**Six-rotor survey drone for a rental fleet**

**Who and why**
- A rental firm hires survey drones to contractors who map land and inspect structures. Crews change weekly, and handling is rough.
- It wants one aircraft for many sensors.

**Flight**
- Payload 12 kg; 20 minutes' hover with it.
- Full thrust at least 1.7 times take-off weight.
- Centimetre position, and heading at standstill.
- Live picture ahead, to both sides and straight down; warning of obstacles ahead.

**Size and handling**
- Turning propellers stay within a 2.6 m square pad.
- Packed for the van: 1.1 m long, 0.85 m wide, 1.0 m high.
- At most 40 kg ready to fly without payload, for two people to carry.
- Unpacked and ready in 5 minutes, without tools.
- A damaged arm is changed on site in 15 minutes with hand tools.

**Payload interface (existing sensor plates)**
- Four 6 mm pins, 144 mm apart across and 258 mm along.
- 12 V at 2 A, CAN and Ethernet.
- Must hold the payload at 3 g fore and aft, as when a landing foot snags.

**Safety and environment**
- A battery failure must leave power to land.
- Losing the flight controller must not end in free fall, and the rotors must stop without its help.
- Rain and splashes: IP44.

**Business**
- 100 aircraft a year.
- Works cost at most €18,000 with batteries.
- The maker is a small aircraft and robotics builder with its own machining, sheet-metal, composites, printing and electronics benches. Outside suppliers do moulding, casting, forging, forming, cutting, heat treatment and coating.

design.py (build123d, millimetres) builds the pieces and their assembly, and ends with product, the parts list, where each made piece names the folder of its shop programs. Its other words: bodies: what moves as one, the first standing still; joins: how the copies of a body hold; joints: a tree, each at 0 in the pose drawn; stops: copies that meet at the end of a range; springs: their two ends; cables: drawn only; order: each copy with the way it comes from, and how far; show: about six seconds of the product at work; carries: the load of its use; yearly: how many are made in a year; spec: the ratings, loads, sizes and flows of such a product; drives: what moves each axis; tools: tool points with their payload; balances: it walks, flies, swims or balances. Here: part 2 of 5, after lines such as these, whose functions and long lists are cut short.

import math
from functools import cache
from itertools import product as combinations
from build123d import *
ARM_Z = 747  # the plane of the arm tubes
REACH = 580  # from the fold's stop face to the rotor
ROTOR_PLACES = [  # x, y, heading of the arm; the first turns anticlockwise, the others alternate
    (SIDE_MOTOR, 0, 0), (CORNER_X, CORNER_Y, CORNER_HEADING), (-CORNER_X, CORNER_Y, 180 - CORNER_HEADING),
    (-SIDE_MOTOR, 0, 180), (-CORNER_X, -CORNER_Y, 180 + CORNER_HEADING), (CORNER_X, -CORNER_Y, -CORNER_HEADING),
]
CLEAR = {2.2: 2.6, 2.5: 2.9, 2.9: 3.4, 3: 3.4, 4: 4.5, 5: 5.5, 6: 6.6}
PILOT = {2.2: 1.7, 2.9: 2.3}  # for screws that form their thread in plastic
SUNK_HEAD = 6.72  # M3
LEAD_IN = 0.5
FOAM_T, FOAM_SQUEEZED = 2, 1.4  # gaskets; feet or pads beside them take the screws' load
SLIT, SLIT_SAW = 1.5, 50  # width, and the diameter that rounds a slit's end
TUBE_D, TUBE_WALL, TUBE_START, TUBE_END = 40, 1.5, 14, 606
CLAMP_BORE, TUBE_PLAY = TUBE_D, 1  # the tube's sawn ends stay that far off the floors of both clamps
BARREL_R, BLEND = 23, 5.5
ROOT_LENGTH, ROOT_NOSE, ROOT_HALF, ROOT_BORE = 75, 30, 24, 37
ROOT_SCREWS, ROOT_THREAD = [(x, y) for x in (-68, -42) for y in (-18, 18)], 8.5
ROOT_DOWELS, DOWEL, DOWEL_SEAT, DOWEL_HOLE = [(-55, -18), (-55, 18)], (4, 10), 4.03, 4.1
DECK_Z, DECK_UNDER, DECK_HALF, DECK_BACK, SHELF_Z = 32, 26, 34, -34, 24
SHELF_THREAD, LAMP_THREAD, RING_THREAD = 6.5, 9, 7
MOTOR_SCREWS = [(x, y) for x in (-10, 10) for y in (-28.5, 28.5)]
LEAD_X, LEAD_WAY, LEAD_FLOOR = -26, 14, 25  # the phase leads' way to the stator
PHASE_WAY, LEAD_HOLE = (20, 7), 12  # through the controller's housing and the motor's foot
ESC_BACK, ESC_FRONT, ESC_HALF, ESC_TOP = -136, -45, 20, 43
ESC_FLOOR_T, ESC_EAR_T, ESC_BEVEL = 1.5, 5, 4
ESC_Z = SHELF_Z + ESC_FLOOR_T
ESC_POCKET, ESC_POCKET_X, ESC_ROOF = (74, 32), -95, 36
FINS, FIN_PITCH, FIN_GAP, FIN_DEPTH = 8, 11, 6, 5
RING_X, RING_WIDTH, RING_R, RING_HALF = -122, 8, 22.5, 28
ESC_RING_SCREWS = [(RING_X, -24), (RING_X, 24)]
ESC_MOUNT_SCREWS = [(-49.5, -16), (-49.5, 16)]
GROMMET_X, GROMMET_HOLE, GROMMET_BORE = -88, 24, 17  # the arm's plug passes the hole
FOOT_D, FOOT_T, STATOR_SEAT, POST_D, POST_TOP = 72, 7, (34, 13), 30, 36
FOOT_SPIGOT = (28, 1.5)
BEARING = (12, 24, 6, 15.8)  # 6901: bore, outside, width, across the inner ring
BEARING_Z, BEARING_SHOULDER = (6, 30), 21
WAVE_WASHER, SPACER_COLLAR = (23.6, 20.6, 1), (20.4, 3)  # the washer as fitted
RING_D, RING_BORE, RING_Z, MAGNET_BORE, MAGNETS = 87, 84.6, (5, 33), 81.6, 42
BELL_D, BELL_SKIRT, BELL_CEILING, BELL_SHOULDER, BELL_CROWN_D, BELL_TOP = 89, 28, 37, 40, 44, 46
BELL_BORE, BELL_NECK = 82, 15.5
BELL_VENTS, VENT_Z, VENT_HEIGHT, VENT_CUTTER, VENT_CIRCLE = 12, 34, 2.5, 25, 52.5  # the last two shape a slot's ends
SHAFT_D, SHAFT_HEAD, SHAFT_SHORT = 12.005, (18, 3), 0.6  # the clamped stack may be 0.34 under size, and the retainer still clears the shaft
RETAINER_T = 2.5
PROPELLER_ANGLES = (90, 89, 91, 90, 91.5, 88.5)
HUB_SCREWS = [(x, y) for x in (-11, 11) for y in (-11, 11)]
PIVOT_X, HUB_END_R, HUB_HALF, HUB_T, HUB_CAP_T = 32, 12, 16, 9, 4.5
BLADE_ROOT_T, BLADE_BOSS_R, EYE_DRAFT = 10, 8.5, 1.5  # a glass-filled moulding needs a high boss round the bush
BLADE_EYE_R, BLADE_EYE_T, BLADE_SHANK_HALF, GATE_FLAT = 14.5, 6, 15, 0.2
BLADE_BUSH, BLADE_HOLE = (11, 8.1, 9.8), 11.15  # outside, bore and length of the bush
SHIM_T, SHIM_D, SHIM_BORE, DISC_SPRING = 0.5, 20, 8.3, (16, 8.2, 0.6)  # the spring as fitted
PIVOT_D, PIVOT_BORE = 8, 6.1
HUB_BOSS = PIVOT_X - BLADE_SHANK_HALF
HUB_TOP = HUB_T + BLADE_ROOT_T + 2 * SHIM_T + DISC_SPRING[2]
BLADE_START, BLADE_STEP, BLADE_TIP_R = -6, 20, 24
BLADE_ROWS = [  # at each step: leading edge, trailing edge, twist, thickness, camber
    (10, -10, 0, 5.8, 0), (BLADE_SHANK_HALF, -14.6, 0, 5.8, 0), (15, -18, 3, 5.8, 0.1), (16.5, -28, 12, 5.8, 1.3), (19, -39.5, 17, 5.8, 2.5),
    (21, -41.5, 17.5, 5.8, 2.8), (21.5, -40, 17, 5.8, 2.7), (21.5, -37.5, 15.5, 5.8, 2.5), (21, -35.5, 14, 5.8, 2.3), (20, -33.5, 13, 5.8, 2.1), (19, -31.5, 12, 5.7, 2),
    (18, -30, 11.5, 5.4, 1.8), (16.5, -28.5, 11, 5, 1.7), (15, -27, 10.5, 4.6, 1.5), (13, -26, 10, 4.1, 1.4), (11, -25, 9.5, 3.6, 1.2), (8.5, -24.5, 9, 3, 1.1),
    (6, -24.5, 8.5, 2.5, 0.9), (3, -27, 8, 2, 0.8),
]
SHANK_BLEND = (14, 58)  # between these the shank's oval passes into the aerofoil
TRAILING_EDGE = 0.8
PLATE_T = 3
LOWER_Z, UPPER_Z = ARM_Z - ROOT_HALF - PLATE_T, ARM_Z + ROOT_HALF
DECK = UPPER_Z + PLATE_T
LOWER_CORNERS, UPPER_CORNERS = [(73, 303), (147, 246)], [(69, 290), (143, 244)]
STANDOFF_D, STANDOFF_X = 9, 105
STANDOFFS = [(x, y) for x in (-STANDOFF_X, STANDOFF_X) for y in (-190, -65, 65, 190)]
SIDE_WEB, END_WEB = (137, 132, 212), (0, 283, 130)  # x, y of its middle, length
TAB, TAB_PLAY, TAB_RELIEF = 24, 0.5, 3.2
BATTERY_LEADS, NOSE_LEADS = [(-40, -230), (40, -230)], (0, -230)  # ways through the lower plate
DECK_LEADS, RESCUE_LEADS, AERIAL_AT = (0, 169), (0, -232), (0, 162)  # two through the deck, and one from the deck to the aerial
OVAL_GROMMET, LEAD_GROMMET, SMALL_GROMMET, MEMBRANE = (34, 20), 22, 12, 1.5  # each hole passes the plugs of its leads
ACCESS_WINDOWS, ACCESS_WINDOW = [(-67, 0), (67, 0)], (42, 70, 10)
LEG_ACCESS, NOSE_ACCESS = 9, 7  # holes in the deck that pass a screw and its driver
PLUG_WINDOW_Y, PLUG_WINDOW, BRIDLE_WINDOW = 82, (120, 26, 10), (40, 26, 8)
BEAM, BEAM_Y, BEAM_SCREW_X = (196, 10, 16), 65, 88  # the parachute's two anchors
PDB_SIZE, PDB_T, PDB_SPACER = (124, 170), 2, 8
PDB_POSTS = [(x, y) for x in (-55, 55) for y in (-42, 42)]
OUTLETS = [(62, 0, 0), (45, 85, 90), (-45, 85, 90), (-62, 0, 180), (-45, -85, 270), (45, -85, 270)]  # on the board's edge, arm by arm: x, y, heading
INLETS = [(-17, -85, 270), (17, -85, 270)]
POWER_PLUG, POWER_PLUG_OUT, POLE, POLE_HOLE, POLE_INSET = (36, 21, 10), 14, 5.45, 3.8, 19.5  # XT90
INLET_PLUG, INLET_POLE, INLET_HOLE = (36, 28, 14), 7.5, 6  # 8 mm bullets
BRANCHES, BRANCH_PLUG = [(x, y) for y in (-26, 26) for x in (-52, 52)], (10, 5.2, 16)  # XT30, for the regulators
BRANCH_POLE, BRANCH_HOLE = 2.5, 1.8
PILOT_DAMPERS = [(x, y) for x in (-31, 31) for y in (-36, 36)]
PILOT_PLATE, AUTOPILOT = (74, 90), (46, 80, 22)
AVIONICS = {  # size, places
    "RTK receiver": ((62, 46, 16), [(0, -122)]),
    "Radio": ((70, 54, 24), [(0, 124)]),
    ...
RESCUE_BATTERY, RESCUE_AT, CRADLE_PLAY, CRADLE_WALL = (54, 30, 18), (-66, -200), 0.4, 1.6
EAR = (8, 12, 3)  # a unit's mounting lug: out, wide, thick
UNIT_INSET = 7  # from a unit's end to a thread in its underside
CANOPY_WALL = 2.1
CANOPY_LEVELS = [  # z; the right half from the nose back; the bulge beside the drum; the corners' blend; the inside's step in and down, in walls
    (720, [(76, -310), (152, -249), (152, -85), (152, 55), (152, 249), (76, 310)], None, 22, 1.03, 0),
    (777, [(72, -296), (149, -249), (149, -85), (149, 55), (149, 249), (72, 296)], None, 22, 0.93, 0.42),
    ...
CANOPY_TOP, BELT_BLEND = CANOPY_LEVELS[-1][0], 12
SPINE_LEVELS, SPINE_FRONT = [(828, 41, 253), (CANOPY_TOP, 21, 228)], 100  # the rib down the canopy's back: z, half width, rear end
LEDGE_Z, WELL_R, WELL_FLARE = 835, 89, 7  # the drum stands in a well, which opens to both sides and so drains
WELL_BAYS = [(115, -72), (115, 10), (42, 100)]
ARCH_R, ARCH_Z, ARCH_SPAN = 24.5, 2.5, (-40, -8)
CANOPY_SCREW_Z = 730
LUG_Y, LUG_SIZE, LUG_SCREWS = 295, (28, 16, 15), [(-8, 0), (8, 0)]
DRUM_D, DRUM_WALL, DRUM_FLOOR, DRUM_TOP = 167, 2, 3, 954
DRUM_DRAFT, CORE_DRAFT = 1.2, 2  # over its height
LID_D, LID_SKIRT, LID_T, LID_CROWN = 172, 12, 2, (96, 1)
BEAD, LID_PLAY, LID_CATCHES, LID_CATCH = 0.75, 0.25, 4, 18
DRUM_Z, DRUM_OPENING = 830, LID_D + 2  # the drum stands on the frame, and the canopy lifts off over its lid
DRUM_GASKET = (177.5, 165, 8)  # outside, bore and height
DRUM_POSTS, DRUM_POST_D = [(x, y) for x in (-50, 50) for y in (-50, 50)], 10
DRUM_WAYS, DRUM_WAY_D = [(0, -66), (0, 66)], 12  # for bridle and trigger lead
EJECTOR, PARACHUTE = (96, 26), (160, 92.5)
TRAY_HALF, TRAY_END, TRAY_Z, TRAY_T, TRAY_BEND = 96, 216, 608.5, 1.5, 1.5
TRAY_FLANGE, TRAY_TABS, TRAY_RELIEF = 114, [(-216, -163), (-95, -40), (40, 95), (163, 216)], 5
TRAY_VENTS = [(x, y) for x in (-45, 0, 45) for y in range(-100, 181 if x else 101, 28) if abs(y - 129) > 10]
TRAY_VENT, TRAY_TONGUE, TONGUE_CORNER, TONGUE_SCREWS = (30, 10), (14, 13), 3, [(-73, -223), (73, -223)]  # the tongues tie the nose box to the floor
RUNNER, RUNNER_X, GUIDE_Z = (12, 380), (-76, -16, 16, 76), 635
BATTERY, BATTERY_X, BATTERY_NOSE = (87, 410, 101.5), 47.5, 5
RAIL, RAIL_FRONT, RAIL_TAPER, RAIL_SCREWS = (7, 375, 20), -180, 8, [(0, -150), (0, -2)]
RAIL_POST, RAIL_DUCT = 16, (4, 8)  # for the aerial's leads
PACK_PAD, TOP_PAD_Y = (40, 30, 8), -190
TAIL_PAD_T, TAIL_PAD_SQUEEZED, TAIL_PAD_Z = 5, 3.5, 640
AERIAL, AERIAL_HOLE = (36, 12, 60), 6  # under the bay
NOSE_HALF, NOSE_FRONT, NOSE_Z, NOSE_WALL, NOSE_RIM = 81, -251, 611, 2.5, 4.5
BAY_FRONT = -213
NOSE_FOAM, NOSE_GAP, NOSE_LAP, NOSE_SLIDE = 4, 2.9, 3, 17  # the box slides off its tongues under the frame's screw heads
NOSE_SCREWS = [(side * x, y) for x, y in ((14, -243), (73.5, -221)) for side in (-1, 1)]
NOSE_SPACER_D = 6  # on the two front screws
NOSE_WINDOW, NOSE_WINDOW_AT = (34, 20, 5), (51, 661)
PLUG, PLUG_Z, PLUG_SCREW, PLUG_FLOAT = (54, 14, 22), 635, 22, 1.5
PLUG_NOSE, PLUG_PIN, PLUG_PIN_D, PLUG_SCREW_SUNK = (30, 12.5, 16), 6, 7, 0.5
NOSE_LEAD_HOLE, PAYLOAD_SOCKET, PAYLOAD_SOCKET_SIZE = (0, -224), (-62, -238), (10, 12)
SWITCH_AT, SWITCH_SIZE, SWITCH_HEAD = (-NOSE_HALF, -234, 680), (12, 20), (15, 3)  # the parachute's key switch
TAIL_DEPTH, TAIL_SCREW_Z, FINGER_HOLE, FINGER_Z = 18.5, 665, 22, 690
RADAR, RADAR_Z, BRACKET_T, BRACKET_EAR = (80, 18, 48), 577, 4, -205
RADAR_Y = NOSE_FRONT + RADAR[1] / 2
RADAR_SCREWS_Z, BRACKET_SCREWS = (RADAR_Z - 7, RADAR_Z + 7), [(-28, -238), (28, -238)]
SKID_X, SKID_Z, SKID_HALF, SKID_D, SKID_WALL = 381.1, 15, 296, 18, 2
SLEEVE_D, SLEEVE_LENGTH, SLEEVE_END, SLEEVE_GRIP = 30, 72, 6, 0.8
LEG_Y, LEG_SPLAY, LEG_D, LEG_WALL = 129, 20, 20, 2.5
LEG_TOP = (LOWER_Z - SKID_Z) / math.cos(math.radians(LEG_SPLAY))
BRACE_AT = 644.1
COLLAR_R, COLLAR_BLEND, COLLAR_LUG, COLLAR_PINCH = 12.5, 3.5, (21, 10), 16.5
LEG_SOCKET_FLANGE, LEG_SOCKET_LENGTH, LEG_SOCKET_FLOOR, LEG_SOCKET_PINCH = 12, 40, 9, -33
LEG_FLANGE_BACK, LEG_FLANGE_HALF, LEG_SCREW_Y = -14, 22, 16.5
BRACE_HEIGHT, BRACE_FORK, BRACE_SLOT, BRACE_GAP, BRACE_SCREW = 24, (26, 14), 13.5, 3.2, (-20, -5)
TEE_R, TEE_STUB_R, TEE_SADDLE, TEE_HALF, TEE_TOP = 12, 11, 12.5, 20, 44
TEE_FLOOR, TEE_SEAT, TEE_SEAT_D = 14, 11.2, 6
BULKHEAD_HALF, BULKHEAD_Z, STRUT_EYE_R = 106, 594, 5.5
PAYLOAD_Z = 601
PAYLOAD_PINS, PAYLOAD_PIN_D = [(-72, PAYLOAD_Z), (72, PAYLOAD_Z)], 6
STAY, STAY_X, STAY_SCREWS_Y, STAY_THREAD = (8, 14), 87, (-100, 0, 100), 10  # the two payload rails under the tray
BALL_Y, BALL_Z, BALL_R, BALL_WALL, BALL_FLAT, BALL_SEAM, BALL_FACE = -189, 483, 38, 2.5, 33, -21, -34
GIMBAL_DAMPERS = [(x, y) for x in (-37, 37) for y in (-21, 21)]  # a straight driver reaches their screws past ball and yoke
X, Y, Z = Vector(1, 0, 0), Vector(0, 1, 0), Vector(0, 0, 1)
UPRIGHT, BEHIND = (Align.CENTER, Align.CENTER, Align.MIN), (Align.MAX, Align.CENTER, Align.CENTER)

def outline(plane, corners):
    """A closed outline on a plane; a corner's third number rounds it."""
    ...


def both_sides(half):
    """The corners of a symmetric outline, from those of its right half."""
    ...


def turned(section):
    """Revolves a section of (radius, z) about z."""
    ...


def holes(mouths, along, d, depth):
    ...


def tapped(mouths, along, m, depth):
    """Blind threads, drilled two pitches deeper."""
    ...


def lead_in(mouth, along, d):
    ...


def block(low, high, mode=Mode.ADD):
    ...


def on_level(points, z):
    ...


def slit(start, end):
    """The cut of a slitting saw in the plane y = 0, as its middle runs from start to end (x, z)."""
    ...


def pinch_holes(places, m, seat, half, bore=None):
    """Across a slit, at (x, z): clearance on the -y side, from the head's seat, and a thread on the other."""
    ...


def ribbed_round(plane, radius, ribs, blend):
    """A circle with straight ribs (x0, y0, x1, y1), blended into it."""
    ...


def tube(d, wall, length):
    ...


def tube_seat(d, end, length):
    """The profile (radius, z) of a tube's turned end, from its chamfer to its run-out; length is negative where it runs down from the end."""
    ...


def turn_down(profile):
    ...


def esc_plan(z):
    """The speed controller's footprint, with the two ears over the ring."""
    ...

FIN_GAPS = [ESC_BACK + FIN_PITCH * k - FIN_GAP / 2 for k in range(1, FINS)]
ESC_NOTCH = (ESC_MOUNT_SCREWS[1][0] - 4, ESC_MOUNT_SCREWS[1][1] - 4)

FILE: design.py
def make_controller_housing():
    """The heat sink over the speed controller, finned across the propeller's wash. It slides forward on its floor onto the stator's plug."""
    ears = ESC_Z + ESC_EAR_T
    with BuildPart() as part:
        extrude(esc_plan(ESC_Z), ESC_TOP - ESC_Z)
        top = both_sides([(RING_HALF, ESC_Z), (RING_HALF, ears), (ESC_HALF, ears), (ESC_HALF, ESC_TOP - ESC_BEVEL), (ESC_HALF - ESC_BEVEL, ESC_TOP)])
        extrude(outline(Plane.YZ, top), ESC_BACK, mode=Mode.INTERSECT)
        with BuildSketch(Plane.XY.offset(ears)), Locations(*[(ESC_NOTCH[0] + 10, side * (ESC_NOTCH[1] + 10)) for side in (1, -1)]):
            RectangleRounded(20, 20, 3)
        extrude(amount=ESC_TOP, mode=Mode.SUBTRACT)
        with Locations(*[(x, 0, ESC_TOP - FIN_DEPTH) for x in FIN_GAPS]):
            Box(FIN_GAP, 2 * RING_HALF, FIN_DEPTH, align=UPRIGHT, mode=Mode.SUBTRACT)
        with BuildSketch(Plane.XY.offset(ESC_Z)), Locations((ESC_POCKET_X, 0)):
            RectangleRounded(*ESC_POCKET, BLEND)
        extrude(amount=ESC_ROOF - ESC_Z, mode=Mode.SUBTRACT)
        block((ESC_POCKET_X, -PHASE_WAY[0] / 2, ESC_Z), (ESC_FRONT, PHASE_WAY[0] / 2, ESC_Z + PHASE_WAY[1]), Mode.SUBTRACT)
        holes(on_level(ESC_RING_SCREWS + ESC_MOUNT_SCREWS, ESC_Z), Z, CLEAR[3], ESC_EAR_T)
    return part.part


def make_controller_floor():
    with BuildPart() as part:
        extrude(esc_plan(0), ESC_FLOOR_T)
        holes(on_level(ESC_RING_SCREWS + ESC_MOUNT_SCREWS, 0), Z, CLEAR[3], ESC_FLOOR_T)
        holes([(GROMMET_X, 0, 0)], Z, GROMMET_HOLE, ESC_FLOOR_T)
    return part.part


ESC_RING_BORE = TUBE_D + 0.4


def make_controller_ring():
    """Carries the speed controller's inner end. It slides on the tube, whose axis is z, and is bonded once the controller's screws have set it."""
    with BuildPart() as part:
        with BuildSketch() as face:
            Circle(RING_R)
            add(outline(Plane.XY, both_sides([(RING_HALF, SHELF_Z - 12, 2), (RING_HALF, SHELF_Z)])))
            fillet([v for v in face.vertices() if abs(v.Y - SHELF_Z + 12) < 1e-4 and abs(v.X) < RING_R], 2.2)
            Circle(ESC_RING_BORE / 2, mode=Mode.SUBTRACT)
        extrude(amount=RING_WIDTH)
        lead_in((0, 0, 0), Z, ESC_RING_BORE)
        tapped([(y, SHELF_Z, RING_WIDTH / 2) for _, y in ESC_RING_SCREWS], -Y, 3, RING_THREAD)
    return part.part


# ================================================================ motor and propeller
POST_FIT, BEARING_SEAT, SLIDING_SEAT = POST_D - 0.05, BEARING[1] - 0.01, BEARING[1] + 0.02  # the seats are M7 and G7
WASHER_Z = BEARING_Z[1] - WAVE_WASHER[2]


def make_motor_base():
    """Carries the stator outside and both bearings inside: the lower is fixed and takes the lift, the upper slides on a wave washer."""
    seat, slide, shoulder = BEARING_SEAT / 2, SLIDING_SEAT / 2, BEARING_SHOULDER / 2
    low, high = BEARING_Z[0] + BEARING[2], WASHER_Z
    spigot, under = FOOT_SPIGOT[0] / 2, -FOOT_SPIGOT[1]
    with BuildPart() as part:
        turned([(seat + LEAD_IN, under), (spigot - LEAD_IN, under), (spigot, under + LEAD_IN), (spigot, 0), (FOOT_D / 2 - 1, 0), (FOOT_D / 2, 1),
                (FOOT_D / 2, FOOT_T), (STATOR_SEAT[0] / 2, FOOT_T), (STATOR_SEAT[0] / 2, STATOR_SEAT[1]),
                (POST_FIT / 2, STATOR_SEAT[1]), (POST_FIT / 2, POST_TOP - LEAD_IN), (POST_FIT / 2 - LEAD_IN, POST_TOP), (slide + LEAD_IN, POST_TOP), (slide, POST_TOP - LEAD_IN),
                (slide, high), (shoulder, high), (shoulder, low), (seat, low), (seat, under + LEAD_IN)])
        holes(on_level(MOTOR_SCREWS, 0), Z, 4, FOOT_T)
        holes([(LEAD_X, 0, 0), (-LEAD_X, 0, 0)], Z, LEAD_HOLE, FOOT_T)
    return part.part


BELL_SEAT, BELL_FIT = RING_D + 0.06, SHAFT_D - 0.03


def make_motor_bell():
    """Carries the magnet ring and the propeller; its roof keeps the rain out, and the slots under it pump air up through the stator."""
    with BuildPart() as part:
        turned([(BELL_FIT / 2, POST_TOP), (BELL_NECK / 2, POST_TOP), (BELL_NECK / 2, BELL_CEILING), (BELL_BORE / 2, BELL_CEILING), (BELL_BORE / 2, RING_Z[1]),
                (BELL_SEAT / 2, RING_Z[1]), (BELL_SEAT / 2, BELL_SKIRT), (BELL_D / 2, BELL_SKIRT), (BELL_D / 2, BELL_SHOULDER), (BELL_CROWN_D / 2, BELL_TOP),
                (BELL_FIT / 2 + LEAD_IN, BELL_TOP), (BELL_FIT / 2, BELL_TOP - LEAD_IN)])
        with Locations((0, 0, VENT_Z)), PolarLocations(VENT_CIRCLE, BELL_VENTS):
            Cylinder(VENT_CUTTER / 2, VENT_HEIGHT, align=UPRIGHT, mode=Mode.SUBTRACT)
        holes(on_level(HUB_SCREWS, BELL_CEILING), Z, 4, BELL_TOP)
    return part.part


SHAFT_FOOT, SHAFT_THREAD = BEARING_Z[0] + SHAFT_SHORT, 10
HUB_BORE, SPIGOT_D = SHAFT_HEAD[0], SHAFT_HEAD[0] - 0.05


def make_motor_shaft():
    """Its head holds the bell down against the lift, and centres the propeller's hub."""
    r, head, top = SHAFT_D / 2, SPIGOT_D / 2, BELL_TOP + SHAFT_HEAD[1]
    with BuildPart() as part:
        turned([(0, SHAFT_FOOT), (r - LEAD_IN, SHAFT_FOOT), (r, SHAFT_FOOT + LEAD_IN), (r, BELL_TOP), (head, BELL_TOP), (head, top), (0, top)])
        tapped([(0, 0, SHAFT_FOOT)], Z, 5, SHAFT_THREAD)
    return part.part


SPACER_BORE, SPACER_LENGTH = BEARING[0] + 0.1, BEARING_Z[1] - BEARING_Z[0] - BEARING[2]


def make_bearing_spacer():
    """Between the inner rings, so that the retainer's screw clamps past the balls; its collar centres it until the shaft is in."""
    with BuildPart() as part:
        Cylinder(BELL_NECK / 2, SPACER_LENGTH, align=UPRIGHT)
        with Locations((0, 0, SPACER_LENGTH / 2)):
            Cylinder(SPACER_COLLAR[0] / 2, SPACER_COLLAR[1])
        holes([(0, 0, 0)], Z, SPACER_BORE, SPACER_LENGTH)
    return part.part


def make_shaft_retainer():
    with BuildPart() as part:
        tube(BELL_NECK, (BELL_NECK - CLEAR[5]) / 2, RETAINER_T)
    return part.part


BLADE_PIVOTS = [(-PIVOT_X, 0), (PIVOT_X, 0)]


def hub_plan():
    end = PIVOT_X + HUB_END_R
    return outline(Plane.XY, both_sides([(HUB_BOSS, -HUB_HALF), (end, -HUB_END_R, HUB_END_R - 1), (end, HUB_END_R, HUB_END_R - 1), (HUB_BOSS, HUB_HALF)]))


def make_propeller_hub():
    """The ends of its boss stop the blades at a right angle."""
    with BuildPart() as part:
        extrude(hub_plan(), HUB_T)
        Box(2 * HUB_BOSS, 2 * HUB_HALF, HUB_TOP, align=UPRIGHT)
        holes([(0, 0, 0)], Z, HUB_BORE, HUB_TOP)
        holes(on_level(HUB_SCREWS, 0), Z, CLEAR[4], HUB_TOP)
        holes(on_level(BLADE_PIVOTS, 0), Z, 6, HUB_T)
    return part.part


def make_hub_cap():
    with BuildPart() as part:
        extrude(hub_plan(), HUB_CAP_T)
        holes(on_level(HUB_SCREWS, 0), Z, CLEAR[4], HUB_CAP_T)
        holes(on_level(BLADE_PIVOTS, 0), Z, PIVOT_BORE, HUB_CAP_T)
    return part.part


def make_blade_pivot():
    """The blade turns on it, and the screw clamps hub and cap through it."""
    with BuildPart() as part:
        tube(PIVOT_D, (PIVOT_D - PIVOT_BORE) / 2, HUB_TOP - HUB_T)
    return part.part


BLADE_STATIONS = [(BLADE_START + BLADE_STEP * k, *row) for k, row in enumerate(BLADE_ROWS)]


def camber_point(station, share, side=0):
    """A point of a blade's section, share of the way from nose to tail: on its mean line, or its upper (1) or lower (-1) skin."""
    x, lead, trail, twist, thickness, camber = station
    y = lead + (trail - lead) * share
    oval = min(max((SHANK_BLEND[1] - x) / (SHANK_BLEND[1] - SHANK_BLEND[0]), 0), 1)
    wing = 3 * math.sqrt(share) * (1 - share) ** 1.4  # thickest at a quarter of the chord, which keeps the mass forward against flutter
    form = oval * math.sqrt(1 - abs(2 * share - 1) ** 3) + (1 - oval) * wing
    half = (thickness - TRAILING_EDGE * 0.6) / 2 * form + TRAILING_EDGE / 2 * math.sqrt(share)
    return Vector(x, y, y * math.tan(math.radians(twist)) + 4 * camber * share * (1 - share) + side * half)


def aerofoil(station):
    shares = [0, 0.03, 0.11, 0.24, 0.4, 0.58, 0.76, 0.9, 1]
    points = [camber_point(station, s, 1) for s in reversed(shares)] + [camber_point(station, s, -1) for s in shares[1:]]
    return Face(Wire([Edge.make_spline(points, parameters=list(range(len(points)))), Edge.make_line(points[-1], points[0])]))


@cache
def make_blade_ccw():
    """A folding blade for a 30 inch propeller that turns anticlockwise, seen from above. At 4200 rpm it pulls 3.3 kN on its bushed eye,
    and winds up by just under a degree, which its twist allows for."""
    tip, lead = BLADE_STATIONS[-1][0] - 0.5, BLADE_STATIONS[-1][1] - 2
    with BuildPart() as part:
        loft([aerofoil(station) for station in BLADE_STATIONS])
        plan = [(BLADE_START - 1, -60), (tip, -60), (tip, lead, BLADE_TIP_R), (tip - 100, lead + 30), (BLADE_START - 1, lead + 30)]
        extrude(outline(Plane.XY, plan), 30, both=True, mode=Mode.INTERSECT)
        face, web, draft = BLADE_ROOT_T / 2, BLADE_EYE_T / 2, math.tan(math.radians(EYE_DRAFT))
        upper = [(BLADE_EYE_R - web * draft, web), (BLADE_BOSS_R, web, 1), (BLADE_BOSS_R - (face - web) * draft, face), (0, face)]
        turned([*[(c[0], -c[1], *c[2:]) for c in reversed(upper)], (BLADE_EYE_R, 0), *upper])
        holes([(0, 0, -face)], Z, BLADE_HOLE, BLADE_ROOT_T)
        split(bisect_by=Plane.YZ.offset(GATE_FLAT - BLADE_EYE_R))
    return part.part


def make_blade_cw():
    with BuildPart() as part:
        mirror(make_blade_ccw(), Plane.XZ)
    return part.part


def make_blade_bush():
    """Bonded in the blade's eye; it spreads the pivot's load over the plastic."""
    outside, bore, length = BLADE_BUSH
    with BuildPart() as part:
        tube(outside, (outside - bore) / 2, length)
    return part.part


def make_blade_shim():
    with BuildPart() as part:
        tube(SHIM_D, (SHIM_D - SHIM_BORE) / 2, SHIM_T)
    return part.part


# ================================================================ where things stand
PODS = [Pos(x, y, ARM_Z) * Rot(0, 0, heading) for x, y, heading in ROTOR_PLACES]
ARMS = [pod * Pos(-REACH, 0, 0) for pod in PODS]
MOTORS = [pod * Pos(0, 0, DECK_Z) for pod in PODS]
BELLS = [motor * Rot(0, 0, angle) for motor, angle in zip(MOTORS, PROPELLER_ANGLES)]
HUBS = [bell * Pos(0, 0, BELL_TOP) for bell in BELLS]
PIVOTS = [Rot(0, 0, turn) * Pos(PIVOT_X, 0, 0) for turn in (0, 180)]
SKIDS = [Rot(0, 0, turn) * Pos(SKID_X, 0, SKID_Z) * Rot(0, -LEG_SPLAY, 0) for turn in (0, 180)]
LEGS = [skid * Pos(0, y, 0) for skid in SKIDS for y in (-LEG_Y, LEG_Y)]
LEG_SEAT = Rot(0, LEG_SPLAY, 0)  # the lower plate, as a leg's socket sees it
ENDS = [Rot(0, 0, turn) for turn in (0, 180)]
SIDE_WEBS = [Pos(i * SIDE_WEB[0], j * SIDE_WEB[1], ARM_Z) * Rot(0, 0, 90) for i in (-1, 1) for j in (-1, 1)]
END_WEBS = [end * Pos(END_WEB[0], END_WEB[1], ARM_Z) for end in ENDS]
BALL = Pos(0, BALL_Y, BALL_Z)


def spot(place, *point):
    """Where a point of a placed piece lies."""
    return tuple(round(v, 3) for v in (place * Pos(*point)).position)


def way(place, direction):
    return tuple(round(v, 5) for v in (place * Pos(direction)).position - place.position)


def unit_screws(size):
    """The two threads in a unit's underside."""
    along = max(size[:2]) / 2 - UNIT_INSET
    return [(-along, 0), (along, 0)] if size[0] >= size[1] else [(0, -along), (0, along)]


def ear_screws(width):
    return [(side * (width + EAR[0]) / 2, 0) for side in (-1, 1)]


def ears(width):
    """Two lugs beside a body of that width."""
    with BuildSketch() as lugs:
        RectangleRounded(width + 2 * EAR[0], EAR[1], 3)
        with Locations(*ear_screws(width)):
            Circle(CLEAR[3] / 2, mode=Mode.SUBTRACT)
    extrude(lugs.sketch, EAR[2])


CRADLE = [size + 2 * (CRADLE_PLAY + CRADLE_WALL) for size in RESCUE_BATTERY[:2]]
UNIT_SCREWS = [(x + dx, y) for size, places in [*AVIONICS.values(), (CRADLE, [RESCUE_AT])] for x, y in places for dx, _ in ear_screws(size[0])]
BEAM_SCREWS = [(x, y) for x in (-BEAM_SCREW_X, BEAM_SCREW_X) for y in (-BEAM_Y, BEAM_Y)]
FRAME_SCREWS = [spot(arm, x, y, 0)[:2] for arm in ARMS for x, y in ROOT_SCREWS]
FRAME_DOWELS = [spot(arm, x, y, 0)[:2] for arm in ARMS for x, y in ROOT_DOWELS]
AERIAL_SCREWS = [(AERIAL_AT[0], AERIAL_AT[1] + y) for y, _ in ear_screws(AERIAL[0])]
LEG_SCREWS = [spot(leg, 0, y, LEG_TOP)[:2] for leg in LEGS for y in (-LEG_SCREW_Y, LEG_SCREW_Y)]
LUG_PLACES = [spot(end, x, LUG_Y + y, 0)[:2] for end in ENDS for x, y in LUG_SCREWS]


def centre_plate(corners):
    """Outline, screw holes, dowel holes and tab slots that the two plates share."""
    (nose_x, nose_y), (side_x, side_y) = corners
    extrude(outline(Plane.XY, both_sides([(nose_x, -nose_y, 8), (side_x, -side_y, 8), (side_x, side_y, 8), (nose_x, nose_y, 8)])), PLATE_T)
    holes(on_level(FRAME_SCREWS + STANDOFFS, 0), Z, CLEAR[4], PLATE_T)
    holes(on_level(FRAME_DOWELS, 0), Z, DOWEL_HOLE, PLATE_T)
    webs = [(web, SIDE_WEB[2]) for web in SIDE_WEBS] + [(web, END_WEB[2]) for web in END_WEBS]
    tab_slots([web * Pos(side * length / 4, 0, -ARM_Z) for web, length in webs for side in (-1, 1)], TAB)


def tab_slots(places, tab):
    with BuildSketch() as slots, Locations(*places):
        SlotCenterToCenter(tab - 1, PLATE_T + TAB_PLAY)
    extrude(slots.sketch, PLATE_T, mode=Mode.SUBTRACT)


def oval_holes(places):
    with BuildSketch() as slots, Locations(*places):
        SlotOverall(*OVAL_GROMMET)
    extrude(slots.sketch, PLATE_T, mode=Mode.SUBTRACT)


BULKHEAD_INSIDE, BULKHEAD_TAB = TRAY_HALF + TAB_PLAY, 6


def make_lower_plate():
    with BuildPart() as part:
        centre_plate(LOWER_CORNERS)
        holes(on_level(LEG_SCREWS, 0), Z, CLEAR[4], PLATE_T)
        holes(on_level(PDB_POSTS + NOSE_SCREWS + LUG_PLACES, 0), Z, CLEAR[3], PLATE_T)
        tab_slots([Pos(i * (BULKHEAD_INSIDE + BULKHEAD_TAB / 2), j * LEG_Y) for i in (-1, 1) for j in (-1, 1)], BULKHEAD_TAB + 1.5)
        oval_holes(BATTERY_LEADS)
        holes([(*NOSE_LEADS, 0)], Z, LEAD_GROMMET, PLATE_T)
        holes([(*AERIAL_AT, 0)], Z, SMALL_GROMMET, PLATE_T)
    return part.part


def make_upper_plate():
    """The electronics deck: its units come off from above. The power board's plugs and branch fuses are reached through its windows,
    and the screws of nose box and leg sockets through the holes over them."""
    with BuildPart() as part:
        centre_plate(UPPER_CORNERS)
        holes(on_level(DRUM_POSTS + BEAM_SCREWS, 0), Z, CLEAR[4], PLATE_T)
        holes(on_level(PILOT_DAMPERS, 0), Z, CLEAR[3], PLATE_T)
        holes(on_level(LEG_SCREWS, 0), Z, LEG_ACCESS, PLATE_T)
        holes(on_level(NOSE_SCREWS, 0), Z, NOSE_ACCESS, PLATE_T)
        with BuildSketch():
            with Locations(*ACCESS_WINDOWS):
                RectangleRounded(*ACCESS_WINDOW)
            with Locations((0, -PLUG_WINDOW_Y), (0, PLUG_WINDOW_Y)):
                RectangleRounded(*PLUG_WINDOW)
            with Locations((0, -BEAM_Y), (0, BEAM_Y)):
                RectangleRounded(*BRIDLE_WINDOW)
        extrude(amount=PLATE_T, mode=Mode.SUBTRACT)
        oval_holes([DECK_LEADS])
        holes([(*RESCUE_LEADS, 0)], Z, SMALL_GROMMET, PLATE_T)
        holes(on_level(UNIT_SCREWS, 0), Z, 3, PLATE_T)
    return part.part


BEAM_EDGE, BEAM_THREAD = 2, 9


def make_bridle_beam():
    """Lies under the deck between two standoffs; a leg of the parachute's bridle is looped round its middle."""
    with BuildPart() as part:
        with BuildSketch(Plane.YZ):
            RectangleRounded(*BEAM[1:], BEAM_EDGE)
        extrude(amount=BEAM[0] / 2, both=True)
        tapped([(side * BEAM_SCREW_X, 0, BEAM[2] / 2) for side in (-1, 1)], -Z, 4, BEAM_THREAD)
    return part.part


def make_rescue_cradle():
    """Holds the parachute's battery on the deck; the leads leave by its window."""
    room = [size + 2 * CRADLE_PLAY for size in RESCUE_BATTERY[:2]]
    high = RESCUE_BATTERY[2] + CRADLE_PLAY
    with BuildPart() as part:
        Box(*CRADLE, high + CRADLE_WALL, align=UPRIGHT)
        ears(CRADLE[0])
        Box(*room, high, align=UPRIGHT, mode=Mode.SUBTRACT)
        block((5 - room[0] / 2, -CRADLE[1], 0), (room[0] / 2 - 5, 0, high), Mode.SUBTRACT)
    return part.part


def web(length):
    """A wall between the plates, with two tabs on each edge."""
    with BuildPart() as part:
        tabs = [(side * length / 4, 0) for side in (-1, 1)]
        with BuildSketch():
            Rectangle(length, 2 * ROOT_HALF)
            with Locations(*tabs):
                Rectangle(TAB - 1.5, 2 * (ROOT_HALF + PLATE_T))
            with Locations(*tabs), GridLocations(TAB - 1.5 + TAB_RELIEF, 2 * ROOT_HALF, 2, 2):
                Circle(TAB_RELIEF / 2, mode=Mode.SUBTRACT)
        extrude(amount=PLATE_T)
    return part.part


def make_side_web():
    return web(SIDE_WEB[2])


def make_end_web():
    return web(END_WEB[2])


POST_THREAD = 11


def post(d, length):
    with BuildPart() as part:
        Cylinder(d / 2, length, align=UPRIGHT)
        chamfer(part.edges().filter_by(GeomType.CIRCLE), 0.3)
        tapped([(0, 0, 0)], Z, 4, POST_THREAD)
        tapped([(0, 0, length)], -Z, 4, POST_THREAD)
    return part.part


def make_standoff():
    return post(STANDOFF_D, 2 * ROOT_HALF)


DRUM_POST_LENGTH = DRUM_Z - DECK


def make_drum_post():
    return post(DRUM_POST_D, DRUM_POST_LENGTH)


def make_autopilot_plate():
    with BuildPart() as part:
        with BuildSketch():
            RectangleRounded(*PILOT_PLATE, 6)
        extrude(amount=PLATE_T)
        holes(on_level(PILOT_DAMPERS + unit_screws(AUTOPILOT), 0), Z, CLEAR[3], PLATE_T)
    return part.part

def make_power_board():
    with BuildPart() as part:
        with BuildSketch():
            RectangleRounded(*PDB_SIZE, 3)
        extrude(amount=PDB_T)
        holes(on_level(PDB_POSTS, 0), Z, 3.2, PDB_T)
        for plugs, pole, hole in ((OUTLETS, POLE, POLE_HOLE), (INLETS, INLET_POLE, INLET_HOLE)):
            holes([spot(Pos(x, y) * Rot(0, 0, heading), -POLE_INSET, side * pole, 0) for x, y, heading in plugs for side in (-1, 1)], Z, hole, PDB_T)
        holes([(x + pole, y, 0) for x, y in BRANCHES for pole in (-BRANCH_POLE, BRANCH_POLE)], Z, BRANCH_HOLE, PDB_T)
    return part.part


# ================================================================ canopy and drum
def canopy_level(level, wall):
    z, half, bulge, blend, step_in, step_down = level
    inset = wall * step_in
    shares = [(0.35, 1), (1, 0.5), (1, 0), (1, 0), (1, -0.5), (0.35, -1)]
    right = [(x - inset * i, y + inset * j) for (x, y), (i, j) in zip(half, shares)]
    height, edges = z - wall * step_down, []
    for side, order in ((1, 1), (-1, -1)):
        points = [Vector(side * x, y, height) for x, y in right[::order]]
        flank = [Edge.make_line(a, b) for a, b in zip(points, points[1:])]
        if bulge:
            flank[2] = Edge.make_three_point_arc(points[2], (side * (bulge[0] - inset), bulge[1], height), points[3])
        edges += [*flank, Edge.make_line(points[-1], (-points[-1].X, points[-1].Y, height))]
    face = Face(Wire(edges))
    corners = face.vertices().sort_by(Axis.Y)
    return face.fillet_2d(blend - inset, corners[:4] + corners[-4:])


def well_plan(z, out):
    """The drum's well at a height, where it has flared that far."""
    with BuildSketch(Plane.XY.offset(z)) as plan:
        add(outline(Plane.XY, both_sides([(x + out / 2, y + math.copysign(out, y), 8) for x, y in WELL_BAYS])))
        Circle(WELL_R + out)
    return plan.sketch


@cache
def canopy_body(wall=0):
    """The faceted skin with its blends, rib and well, or the room inside a wall of that thickness."""
    with BuildPart() as part:
        loft([canopy_level(level, wall) for level in CANOPY_LEVELS], ruled=True)
        fillet(part.edges().filter_by(Plane.XY).group_by(Axis.Z)[1], BELT_BLEND - wall)
        inset = 0.35 * wall
        loft([outline(Plane.XY.offset(z - wall), both_sides([(half - inset, SPINE_FRONT), (half - inset, end - inset, 5)])) for z, half, end in SPINE_LEVELS], ruled=True)
        loft([well_plan(LEDGE_Z - wall, inset), well_plan(CANOPY_TOP + 1 - wall, inset + WELL_FLARE)], ruled=True, mode=Mode.SUBTRACT)
    return part.part


SKIRT_FOOT, SKIRT_HEAD = [Vector(0, half[-1][1], z) for z, half, *_ in CANOPY_LEVELS[:2]]
SKIRT_UP = (SKIRT_HEAD - SKIRT_FOOT).normalized()
SKIRT_OUT = SKIRT_UP.cross(X)
CANOPY_SCREW = SKIRT_FOOT + SKIRT_UP * ((CANOPY_SCREW_Z - SKIRT_FOOT.Z) / SKIRT_UP.Z)


def make_canopy():
    """Two screws hold it, and the drum's gasket steadies it; it comes off without touching the parachute."""
    with BuildPart() as part:
        add(canopy_body())
        add(canopy_body(CANOPY_WALL), mode=Mode.SUBTRACT)
        for arm in ARMS:
            with BuildSketch(Plane(arm * Plane.YZ.offset(ARCH_SPAN[0]).location)), Locations((0, ARCH_Z - 2 * ARCH_R)):
                SlotCenterToCenter(4 * ARCH_R, 2 * ARCH_R, rotation=90)
            extrude(amount=ARCH_SPAN[1] - ARCH_SPAN[0], mode=Mode.SUBTRACT)
        holes([(0, 0, DRUM_Z)], Z, DRUM_OPENING, CANOPY_TOP - DRUM_Z)
        for end in ENDS:
            holes([spot(end, *(CANOPY_SCREW + SKIRT_OUT))], Vector(way(end, -SKIRT_OUT)), CLEAR[2.9], 5)
    return part.part


def make_canopy_lug():
    """Stands on the lower plate, against the inside of the canopy's skirt."""
    seat = CANOPY_SCREW - SKIRT_OUT * CANOPY_WALL - Vector(0, LUG_Y, LOWER_Z + PLATE_T)
    with BuildPart() as part:
        block((-LUG_SIZE[0] / 2, -LUG_SIZE[1] / 2, 0), (LUG_SIZE[0] / 2, LUG_SIZE[1], LUG_SIZE[2]))
        split(bisect_by=Plane(seat, z_dir=SKIRT_OUT), keep=Keep.BOTTOM)
        holes(on_level(LUG_SCREWS, 0), Z, PILOT[2.9], LUG_SIZE[2])
        holes([seat], -SKIRT_OUT, PILOT[2.9], 12)
    return part.part


DRUM_HEIGHT = DRUM_TOP - LID_T - DRUM_Z
BEAD_Z = DRUM_HEIGHT - 6.5


def make_drum():
    """The parachute's canister; the lid snaps over its bead and is thrown off by the ejector."""
    r = DRUM_D / 2
    with BuildPart() as part:
        turned([(0, 0), (r - DRUM_DRAFT, 0, 2), (r, BEAD_Z - BEAD), (r + BEAD, BEAD_Z), (r + BEAD, BEAD_Z + 1), (r, BEAD_Z + 3), (r, DRUM_HEIGHT),
                (r - DRUM_WALL, DRUM_HEIGHT), (r - DRUM_WALL - CORE_DRAFT, DRUM_FLOOR, 1), (0, DRUM_FLOOR)])
        holes(on_level(DRUM_POSTS, 0), Z, CLEAR[4], DRUM_FLOOR)
        holes(on_level(DRUM_WAYS, 0), Z, DRUM_WAY_D, DRUM_FLOOR)
        with Locations(*[Plane(p, z_dir=-Z) for p in on_level(unit_screws(EJECTOR), 0)]):
            CounterSinkHole(CLEAR[3] / 2, SUNK_HEAD / 2, depth=DRUM_FLOOR, counter_sink_angle=90)
    return part.part


def foam_ring(outside, bore, height=FOAM_T):
    with BuildPart() as part:
        tube(outside, (outside - bore) / 2, height)
    return part.part


def make_drum_gasket():
    """A band bonded round the drum's foot; the canopy's opening squeezes it by 28%."""
    return foam_ring(*DRUM_GASKET)


def make_drum_lid():
    """Four tongues catch under the drum's bead; their 45 degree ramps let go at about 230 N."""
    tip, top, hem = DRUM_D / 2 + LID_PLAY, DRUM_HEIGHT + LID_T, DRUM_HEIGHT + LID_T - LID_SKIRT
    bore, ramp, arc = tip + BEAD, BEAD_Z + LID_PLAY - 0.1, math.degrees((LID_CATCH - 1) / tip)
    with BuildPart() as barb:
        revolve(outline(Plane.XZ.rotated((0, 0, -arc / 2)), [
            (bore, hem), (bore + 0.5, hem), (bore + 0.5, ramp), (bore, ramp), (tip, ramp - BEAD), (tip, ramp - BEAD - 0.6)]), Axis.Z, arc)
    with BuildPart() as part:
        turned([(0, DRUM_HEIGHT), (bore, DRUM_HEIGHT), (bore, hem), (LID_D / 2, hem), (LID_D / 2, top, 1.5),
                (LID_CROWN[0] / 2 + 2, top), (LID_CROWN[0] / 2, top + LID_CROWN[1]), (0, top + LID_CROWN[1])])
        with PolarLocations(0, LID_CATCHES):
            add(barb.part)
        with Locations((0, 0, hem)), PolarLocations(LID_D / 2, LID_CATCHES), GridLocations(0, LID_CATCH + 1, 1, 2):
            Box(10, 1, LID_SKIRT - LID_T, align=UPRIGHT, mode=Mode.SUBTRACT)
    return part.part


# ================================================================ battery bay and nose
TRAY_FLOOR = TRAY_Z + TRAY_T
TRAY_INSIDE = TRAY_HALF - TRAY_T
TAIL_SCREW_Y = TRAY_END - TAIL_DEPTH / 2
GIMBAL_SCREWS = [(x, BALL_Y + y) for x, y in GIMBAL_DAMPERS]
STAY_SCREWS = [(side * STAY_X, y) for side in (-1, 1) for y in STAY_SCREWS_Y]


def make_battery_tray():
    """A hat section that hangs from the standoffs; slotted for cooling."""
    with BuildPart() as part:
        section = both_sides([(TRAY_HALF, TRAY_Z, TRAY_BEND + TRAY_T), (TRAY_HALF, LOWER_Z - TRAY_T, TRAY_BEND), (TRAY_FLANGE, LOWER_Z - TRAY_T), (TRAY_FLANGE, LOWER_Z),
                              (TRAY_INSIDE, LOWER_Z, TRAY_BEND + TRAY_T), (TRAY_INSIDE, TRAY_FLOOR, TRAY_BEND)])
        extrude(outline(Plane.XZ, section), TRAY_END, both=True)
        for (_, start), (end, _) in zip(TRAY_TABS, TRAY_TABS[1:]):
            block((-TRAY_FLANGE, start, LOWER_Z - TRAY_RELIEF), (TRAY_FLANGE, end, LOWER_Z), Mode.SUBTRACT)
        with BuildSketch(Plane.XY.offset(TRAY_Z)), Locations(*[(x, -TRAY_END) for x, _ in TONGUE_SCREWS]):
            RectangleRounded(TRAY_TONGUE[0], 2 * TRAY_TONGUE[1], TONGUE_CORNER)
        extrude(amount=TRAY_T)
        holes(on_level(TONGUE_SCREWS + RAIL_SCREWS + AERIAL_SCREWS, TRAY_Z), Z, CLEAR[2.9], TRAY_T)
        holes([(*AERIAL_AT, TRAY_Z)], Z, AERIAL_HOLE, TRAY_T)
        holes(on_level(STANDOFFS, LOWER_Z), -Z, CLEAR[4], TRAY_T)
        holes(on_level(GIMBAL_SCREWS, TRAY_Z), Z, CLEAR[3], TRAY_T)
        holes(on_level(STAY_SCREWS, TRAY_Z), Z, CLEAR[4], TRAY_T)
        holes([(-TRAY_HALF, TAIL_SCREW_Y, TAIL_SCREW_Z)], X, CLEAR[4], 2 * TRAY_HALF)
        with BuildSketch(Plane.XY.offset(TRAY_Z)), Locations(*TRAY_VENTS):
            SlotOverall(*TRAY_VENT)
        extrude(amount=TRAY_T, mode=Mode.SUBTRACT)
    return part.part


def make_runner():
    """A strip that the batteries slide on, under or along."""
    with BuildPart() as part:
        with BuildSketch():
            SlotOverall(RUNNER[1], RUNNER[0])
        extrude(amount=PLATE_T)
    return part.part


def make_centre_rail():
    """Parts the bay into two lanes, each 1 mm wider than a pack; its hollow post takes the aerial's leads down between the packs."""
    half, back = RAIL[0] / 2, RAIL_FRONT + RAIL[1]
    with BuildPart() as part:
        extrude(outline(Plane.XY, both_sides([(half, RAIL_FRONT), (half, back - RAIL_TAPER), (1, back)])), RAIL[2])
        with BuildSketch(), Locations(AERIAL_AT):
            SlotOverall(RAIL_POST, RAIL[0] - 0.4, rotation=90)
        extrude(amount=LOWER_Z - 2 - TRAY_FLOOR)
        with BuildSketch(), Locations(AERIAL_AT):
            SlotOverall(RAIL_DUCT[1], RAIL_DUCT[0], rotation=90)
        extrude(amount=LOWER_Z - TRAY_FLOOR, mode=Mode.SUBTRACT)
        holes(on_level(RAIL_SCREWS + AERIAL_SCREWS, 0), Z, PILOT[2.9], 10)
    return part.part


def foam_pad(thickness):
    with BuildPart() as part:
        with BuildSketch():
            RectangleRounded(*PACK_PAD[:2], 4)
        extrude(amount=thickness)
    return part.part


def make_pack_pad():
    """Presses a pack's nose down on its runners."""
    return foam_pad(PACK_PAD[2])


def make_tail_pad():
    """Presses a pack forward on the nose box."""
    return foam_pad(TAIL_PAD_T)


STRUT_EYE = spot(LEGS[0], BRACE_SCREW[0], 0, BRACE_AT + BRACE_SCREW[1])[::2]


def make_bulkhead():
    """A frame under the tray, in x and height: its struts brace two legs, and its two holes take the payload's pins, each beside the screw of a rail."""
    x, z = STRUT_EYE
    with BuildPart() as part:
        with BuildSketch():
            add(outline(Plane.XY, both_sides([
                (BULKHEAD_HALF - 12, BULKHEAD_Z, 10), (x - 10, BULKHEAD_Z + 5, 6), (x + 2.5, z - 4.9), (x, z + STRUT_EYE_R), (x - 12, z - 1, 4), (BULKHEAD_HALF, z, 8),
                (BULKHEAD_HALF, LOWER_Z - 10), (BULKHEAD_HALF + 2, LOWER_Z), (BULKHEAD_INSIDE + BULKHEAD_TAB, LOWER_Z),
                (BULKHEAD_INSIDE + BULKHEAD_TAB, LOWER_Z + PLATE_T), (BULKHEAD_INSIDE, LOWER_Z + PLATE_T), (BULKHEAD_INSIDE, TRAY_Z, 2)])))
            with Locations((x, z), (-x, z)):
                Circle(STRUT_EYE_R)
                Circle(CLEAR[4] / 2, mode=Mode.SUBTRACT)
            with Locations(*PAYLOAD_PINS):
                Circle(CLEAR[PAYLOAD_PIN_D] / 2, mode=Mode.SUBTRACT)
            with Locations((-STAY_X, PAYLOAD_Z), (STAY_X, PAYLOAD_Z)):
                Circle(CLEAR[4] / 2, mode=Mode.SUBTRACT)
        extrude(amount=PLATE_T)
    return part.part


STAY_HALF = LEG_Y - PLATE_T / 2


def make_payload_rail():
    """From the tray's underside. It ties both bulkheads to the tray's floor, whose walls take the payload's pull fore and aft up to the frame."""
    with BuildPart() as part:
        block((-STAY[0] / 2, -STAY_HALF, -STAY[1]), (STAY[0] / 2, STAY_HALF, 0))
        tapped([(0, y, 0) for y in STAY_SCREWS_Y], -Z, 4, STAY_THREAD)
        for side in (-1, 1):
            tapped([(0, side * STAY_HALF, PAYLOAD_Z - TRAY_Z)], Y * -side, 4, STAY_THREAD)
    return part.part


PLUG_SCREWS = [(i * BATTERY_X + j * PLUG_SCREW, PLUG_Z) for i in (-1, 1) for j in (-1, 1)]
NOSE_TOP = LOWER_Z - NOSE_GAP


def make_nose_box():
    """Closes the bay in front, and holds the sockets for batteries and payload, the arming key, the parachute's switch and the radar.
    It comes off forward with all of them, while deck and tray stay."""
    (x, z), (wide, high, deep) = NOSE_WINDOW_AT, NOSE_WINDOW
    with BuildPart() as part:
        block((-NOSE_HALF, NOSE_FRONT, NOSE_Z), (NOSE_HALF, -TRAY_END, NOSE_TOP))
        fillet(part.edges().filter_by(Axis.Z).group_by(Axis.Y)[0], 2)
        block((-TRAY_INSIDE + 0.3, -TRAY_END, NOSE_Z), (TRAY_INSIDE - 0.3, BAY_FRONT, NOSE_TOP))
        block((NOSE_WALL - NOSE_HALF, NOSE_FRONT + NOSE_WALL, NOSE_Z + NOSE_WALL), (NOSE_HALF - NOSE_WALL, -TRAY_END, NOSE_TOP - 3), Mode.SUBTRACT)
        block((NOSE_RIM - NOSE_HALF, NOSE_FRONT + NOSE_RIM, NOSE_TOP - 3), (NOSE_HALF - NOSE_RIM, -TRAY_END, NOSE_TOP), Mode.SUBTRACT)
        with Locations(*on_level(NOSE_SCREWS, LOWER_Z - 14)):
            Box(11, 13, 14 - NOSE_GAP, align=UPRIGHT)
        with Locations(*on_level(NOSE_SCREWS[2:], LOWER_Z - 14)):
            Cylinder(2.75, 14, align=UPRIGHT)
        holes(on_level(NOSE_SCREWS, LOWER_Z), -Z, PILOT[2.9], 14)
        with Locations(*on_level(BRACKET_SCREWS, NOSE_Z)):
            Cylinder(4, 11, align=UPRIGHT)
        holes(on_level(BRACKET_SCREWS, NOSE_Z), Z, PILOT[2.9], 11)
        with Locations(*on_level(TONGUE_SCREWS, TRAY_FLOOR)):
            Cylinder(4, 13, align=UPRIGHT)
        holes(on_level(TONGUE_SCREWS, TRAY_FLOOR), Z, PILOT[2.9], 13)
        holes([SWITCH_AT], X, SWITCH_SIZE[0] + 0.4, NOSE_WALL)
        block((x - wide / 2 - 2, NOSE_FRONT, z - high / 2 - 2), (x + wide / 2 + 2, NOSE_FRONT + deep + 2, z + high / 2 + 2))
        block((x - wide / 2, NOSE_FRONT, z - high / 2), (x + wide / 2, NOSE_FRONT + deep, z + high / 2), Mode.SUBTRACT)
        holes([(x, NOSE_FRONT, z)], Y, 6, deep + 2)
        holes([(*NOSE_LEAD_HOLE, NOSE_Z)], Z, SMALL_GROMMET, NOSE_WALL)
        holes([(*PAYLOAD_SOCKET, NOSE_Z)], Z, PAYLOAD_SOCKET_SIZE[0] + 0.4, NOSE_WALL)
        with Locations(*[(side * BATTERY_X, BAY_FRONT, PLUG_Z) for side in (-1, 1)]):
            Box(PLUG_NOSE[0] + 2 * PLUG_FLOAT, 6, PLUG_NOSE[2] + 2 * PLUG_FLOAT, mode=Mode.SUBTRACT)
        holes([(px, BAY_FRONT, pz) for px, pz in PLUG_SCREWS], -Y, SUNK_HEAD, PLUG_SCREW_SUNK)
        with Locations(*[Plane((px, BAY_FRONT - PLUG_SCREW_SUNK, pz), z_dir=Y) for px, pz in PLUG_SCREWS]):
            CounterSinkHole(CLEAR[3] / 2, SUNK_HEAD / 2, depth=4, counter_sink_angle=90)
    return part.part


def make_nose_gasket():
    """Bonded under the lower plate; it covers the box's thin back wall to both ends, and laps past it."""
    wing = TRAY_INSIDE - 0.3
    with BuildPart() as part:
        extrude(outline(Plane.XY, both_sides([(NOSE_HALF, NOSE_FRONT, 2), (NOSE_HALF, -TRAY_END), (wing, -TRAY_END), (wing, BAY_FRONT + NOSE_LAP, 2)])), NOSE_FOAM)
        block((NOSE_RIM - NOSE_HALF, NOSE_FRONT + NOSE_RIM, 0), (NOSE_HALF - NOSE_RIM, -TRAY_END, NOSE_FOAM), Mode.SUBTRACT)
    return part.part


def make_nose_spacer():
    """Bonded under the lower plate at a front screw of the nose box; a foot on the box would scrape across the gasket."""
    with BuildPart() as part:
        tube(NOSE_SPACER_D, (NOSE_SPACER_D - CLEAR[2.9]) / 2, NOSE_GAP)
    return part.part


INSERT = (5, 6)  # M4, across and long
TAIL_PAD_Y = BAY_FRONT + BATTERY[1] + TAIL_PAD_SQUEEZED
TAIL_VENTS = [(x, z) for x in range(-72, 73, 18) for z in (TAIL_PAD_Z, FINGER_Z) if abs(abs(x) - BATTERY_X) > 15]


def make_tail_cover():
    """Plugs the bay and presses the packs home; two thumb screws hold it, and two fingers pull it out."""
    half, front = TRAY_INSIDE - 0.3, TRAY_END - TAIL_DEPTH
    with BuildPart() as part:
        block((-half, front, NOSE_Z), (half, TRAY_END, LOWER_Z - PLATE_T))
        block((2 - half, front, NOSE_Z + 2), (half - 2, TRAY_END - 2, LOWER_Z - PLATE_T - 2), Mode.SUBTRACT)
        block((-half, front, TAIL_SCREW_Z - 1), (half, TRAY_END, TAIL_SCREW_Z + 1))
        for side in (-1, 1):
            with Locations((side * (half - 5), TAIL_SCREW_Y, TAIL_SCREW_Z)):
                Box(10, TAIL_DEPTH, 12)
            holes([(side * half, TAIL_SCREW_Y, TAIL_SCREW_Z)], X * -side, INSERT[0], 10)
            with Locations((side * BATTERY_X, TAIL_PAD_Y, TAIL_PAD_Z)):
                Box(PACK_PAD[0] + 2, TRAY_END - TAIL_PAD_Y, PACK_PAD[1] + 2, align=(Align.CENTER, Align.MIN, Align.CENTER))
            with Locations((side * BATTERY_X, TAIL_PAD_Y + 2, TAIL_PAD_Z)):
                Box(PACK_PAD[0] - 2, TAIL_DEPTH, PACK_PAD[1] - 2, align=(Align.CENTER, Align.MIN, Align.CENTER), mode=Mode.SUBTRACT)
            holes([(side * BATTERY_X, TRAY_END, FINGER_Z)], -Y, FINGER_HOLE, 2)
        with BuildSketch(Plane.XZ.offset(-TRAY_END)), Locations(*TAIL_VENTS):
            SlotOverall(30, 5, rotation=90)
        extrude(amount=2, mode=Mode.SUBTRACT)
    return part.part


def make_radar_bracket():
    half, back = RADAR[0] / 2, BRACKET_SCREWS[0][1] + 8
    with BuildPart() as part:
        side = [(RADAR_Y - 5, NOSE_Z), (RADAR_Y - 5, RADAR_SCREWS_Z[0] - 6, 4), (BRACKET_EAR, RADAR_SCREWS_Z[0] - 6, 8), (BRACKET_EAR, RADAR_Z + 10, 8), (back, RADAR_Z + 16, 4), (back, NOSE_Z)]
        extrude(outline(Plane.YZ, side), half + BRACKET_T, both=True)
        block((-half, NOSE_FRONT, 0), (half, 0, NOSE_Z - BRACKET_T), Mode.SUBTRACT)
        holes(on_level(BRACKET_SCREWS, NOSE_Z), -Z, CLEAR[2.9], BRACKET_T)
        holes([(-half - BRACKET_T, RADAR_Y, z) for z in RADAR_SCREWS_Z], X, CLEAR[3], 2 * (half + BRACKET_T))
    return part.part


# ================================================================ landing gear
LEG_BORE, BRACE_BORE = LEG_D, LEG_D + 0.15  # the socket takes the leg's turned end; the brace's collar slides over the tube as drawn
SKID_BORE, TEE_BORE = SKID_D + 0.3, LEG_D + 0.3  # the closed bores take drawn tube as it comes, and its glue
PINCH_LUG = (0, -COLLAR_LUG[1] / 2, COLLAR_LUG[0], COLLAR_LUG[1] / 2)
COLLAR_SLIT_X = LEG_D / 2 - 3 + SLIT_SAW / 2
LEG_SOCKET_SLIT = ((COLLAR_SLIT_X, -LEG_SOCKET_LENGTH - SLIT_SAW / 2 - 2), (COLLAR_SLIT_X, -LEG_SOCKET_LENGTH + 4))
BRACE_SLIT = ((COLLAR_SLIT_X, -BRACE_HEIGHT / 2 - SLIT_SAW / 2 - 2), (COLLAR_SLIT_X, BRACE_HEIGHT / 2 + 2))


def make_leg_socket():
    """A slit collar under a wedge that sets the leg's splay; its origin is on the lower plate."""
    with BuildPart() as part:
        with BuildSketch(Plane.XY.offset(-LEG_SOCKET_FLANGE)), Locations((LEG_FLANGE_BACK, 0)):
            RectangleRounded(COLLAR_LUG[0] - LEG_FLANGE_BACK, 2 * LEG_FLANGE_HALF, 8, align=(Align.MIN, Align.CENTER))
        extrude(amount=2 * LEG_SOCKET_FLANGE)
        split(bisect_by=Plane(LEG_SEAT), keep=Keep.BOTTOM)
        holes([(0, y, 0) for y in (-LEG_SCREW_Y, LEG_SCREW_Y)], -Plane(LEG_SEAT).z_dir, 4, 2 * LEG_SOCKET_FLANGE)
        extrude(ribbed_round(Plane.XY.offset(-LEG_SOCKET_LENGTH), COLLAR_R, [PINCH_LUG], COLLAR_BLEND), LEG_SOCKET_LENGTH - LEG_SOCKET_FLANGE)
        holes([(0, 0, -LEG_SOCKET_FLOOR)], -Z, LEG_BORE, LEG_SOCKET_LENGTH)
        lead_in((0, 0, -LEG_SOCKET_LENGTH), Z, LEG_BORE)
        pinch_holes([(COLLAR_PINCH, LEG_SOCKET_PINCH)], 3, COLLAR_LUG[1] / 2, COLLAR_LUG[1] / 2)
        slit(*LEG_SOCKET_SLIT)
    return part.part


def make_brace_clamp():
    """A slit collar with a fork for the bulkhead's strut."""
    fork = (-BRACE_FORK[0], -BRACE_FORK[1] / 2, 0, BRACE_FORK[1] / 2)
    with BuildPart() as part:
        extrude(ribbed_round(Plane.XY, COLLAR_R, [PINCH_LUG, fork], COLLAR_BLEND), BRACE_HEIGHT / 2, both=True)
        holes([(0, 0, -BRACE_HEIGHT / 2)], Z, BRACE_BORE, BRACE_HEIGHT)
        lead_in((0, 0, BRACE_HEIGHT / 2), -Z, BRACE_BORE)
        block((-BRACE_FORK[0], -BRACE_GAP / 2, -BRACE_HEIGHT / 2), (-BRACE_SLOT, BRACE_GAP / 2, BRACE_HEIGHT / 2), Mode.SUBTRACT)
        pinch_holes([(COLLAR_PINCH, 0)], 3, COLLAR_LUG[1] / 2, COLLAR_LUG[1] / 2)
        pinch_holes([BRACE_SCREW], 4, BRACE_FORK[1] / 2, BRACE_FORK[1] / 2)
        slit(*BRACE_SLIT)
    return part.part


def make_skid_tee():
    """Bonded on leg and skid, where it bridges the hole of the screw that places it."""
    with BuildPart() as part:
        with BuildSketch(Plane.XZ):
            Circle(TEE_R)
            Rectangle(2 * TEE_R, TEE_R, align=(Align.CENTER, Align.MIN))
        extrude(amount=TEE_SADDLE, both=True)
        Cylinder(TEE_STUB_R, 2 * TEE_HALF, rotation=(90, 0, 0))
        with Locations((0, 0, TEE_R)):
            Cylinder(TEE_R - 0.3, TEE_TOP - TEE_R, align=UPRIGHT)
        holes([(0, -TEE_HALF, 0)], Y, SKID_BORE, 2 * TEE_HALF)
        holes([(0, 0, TEE_FLOOR)], Z, TEE_BORE, TEE_TOP)
        lead_in((0, 0, TEE_TOP), -Z, TEE_BORE)
        for side in (-1, 1):
            lead_in((0, side * TEE_HALF, 0), Y * -side, SKID_BORE)
        holes([(0, 0, 0)], Z, 3, TEE_FLOOR)
        holes([(0, 0, 0)], -Z, CLEAR[3], TEE_R)
        holes([(0, 0, -TEE_SEAT)], -Z, TEE_SEAT_D, 2)
    return part.part


LEG_LENGTH = round(LEG_TOP - LEG_SOCKET_FLOOR - TEE_FLOOR)
LEG_SEAT_PROFILE = tube_seat(LEG_D, LEG_LENGTH, LEG_SOCKET_FLOOR - LEG_SOCKET_LENGTH - TUBE_PLAY)
SKID_LENGTH = 2 * (SKID_HALF - SLEEVE_END)
SKID_HOLES = [SKID_LENGTH / 2 + y for y in (-LEG_Y, LEG_Y)]


def make_leg():
    with BuildPart() as part:
        tube(LEG_D, LEG_WALL, LEG_LENGTH)
        turn_down(LEG_SEAT_PROFILE)
    return part.part


def make_skid():
    with BuildPart() as part:
        tube(SKID_D, SKID_WALL, SKID_LENGTH)
        holes([(0, -SKID_D, z) for z in SKID_HOLES], Y, CLEAR[3], 2 * SKID_D)
    return part.part
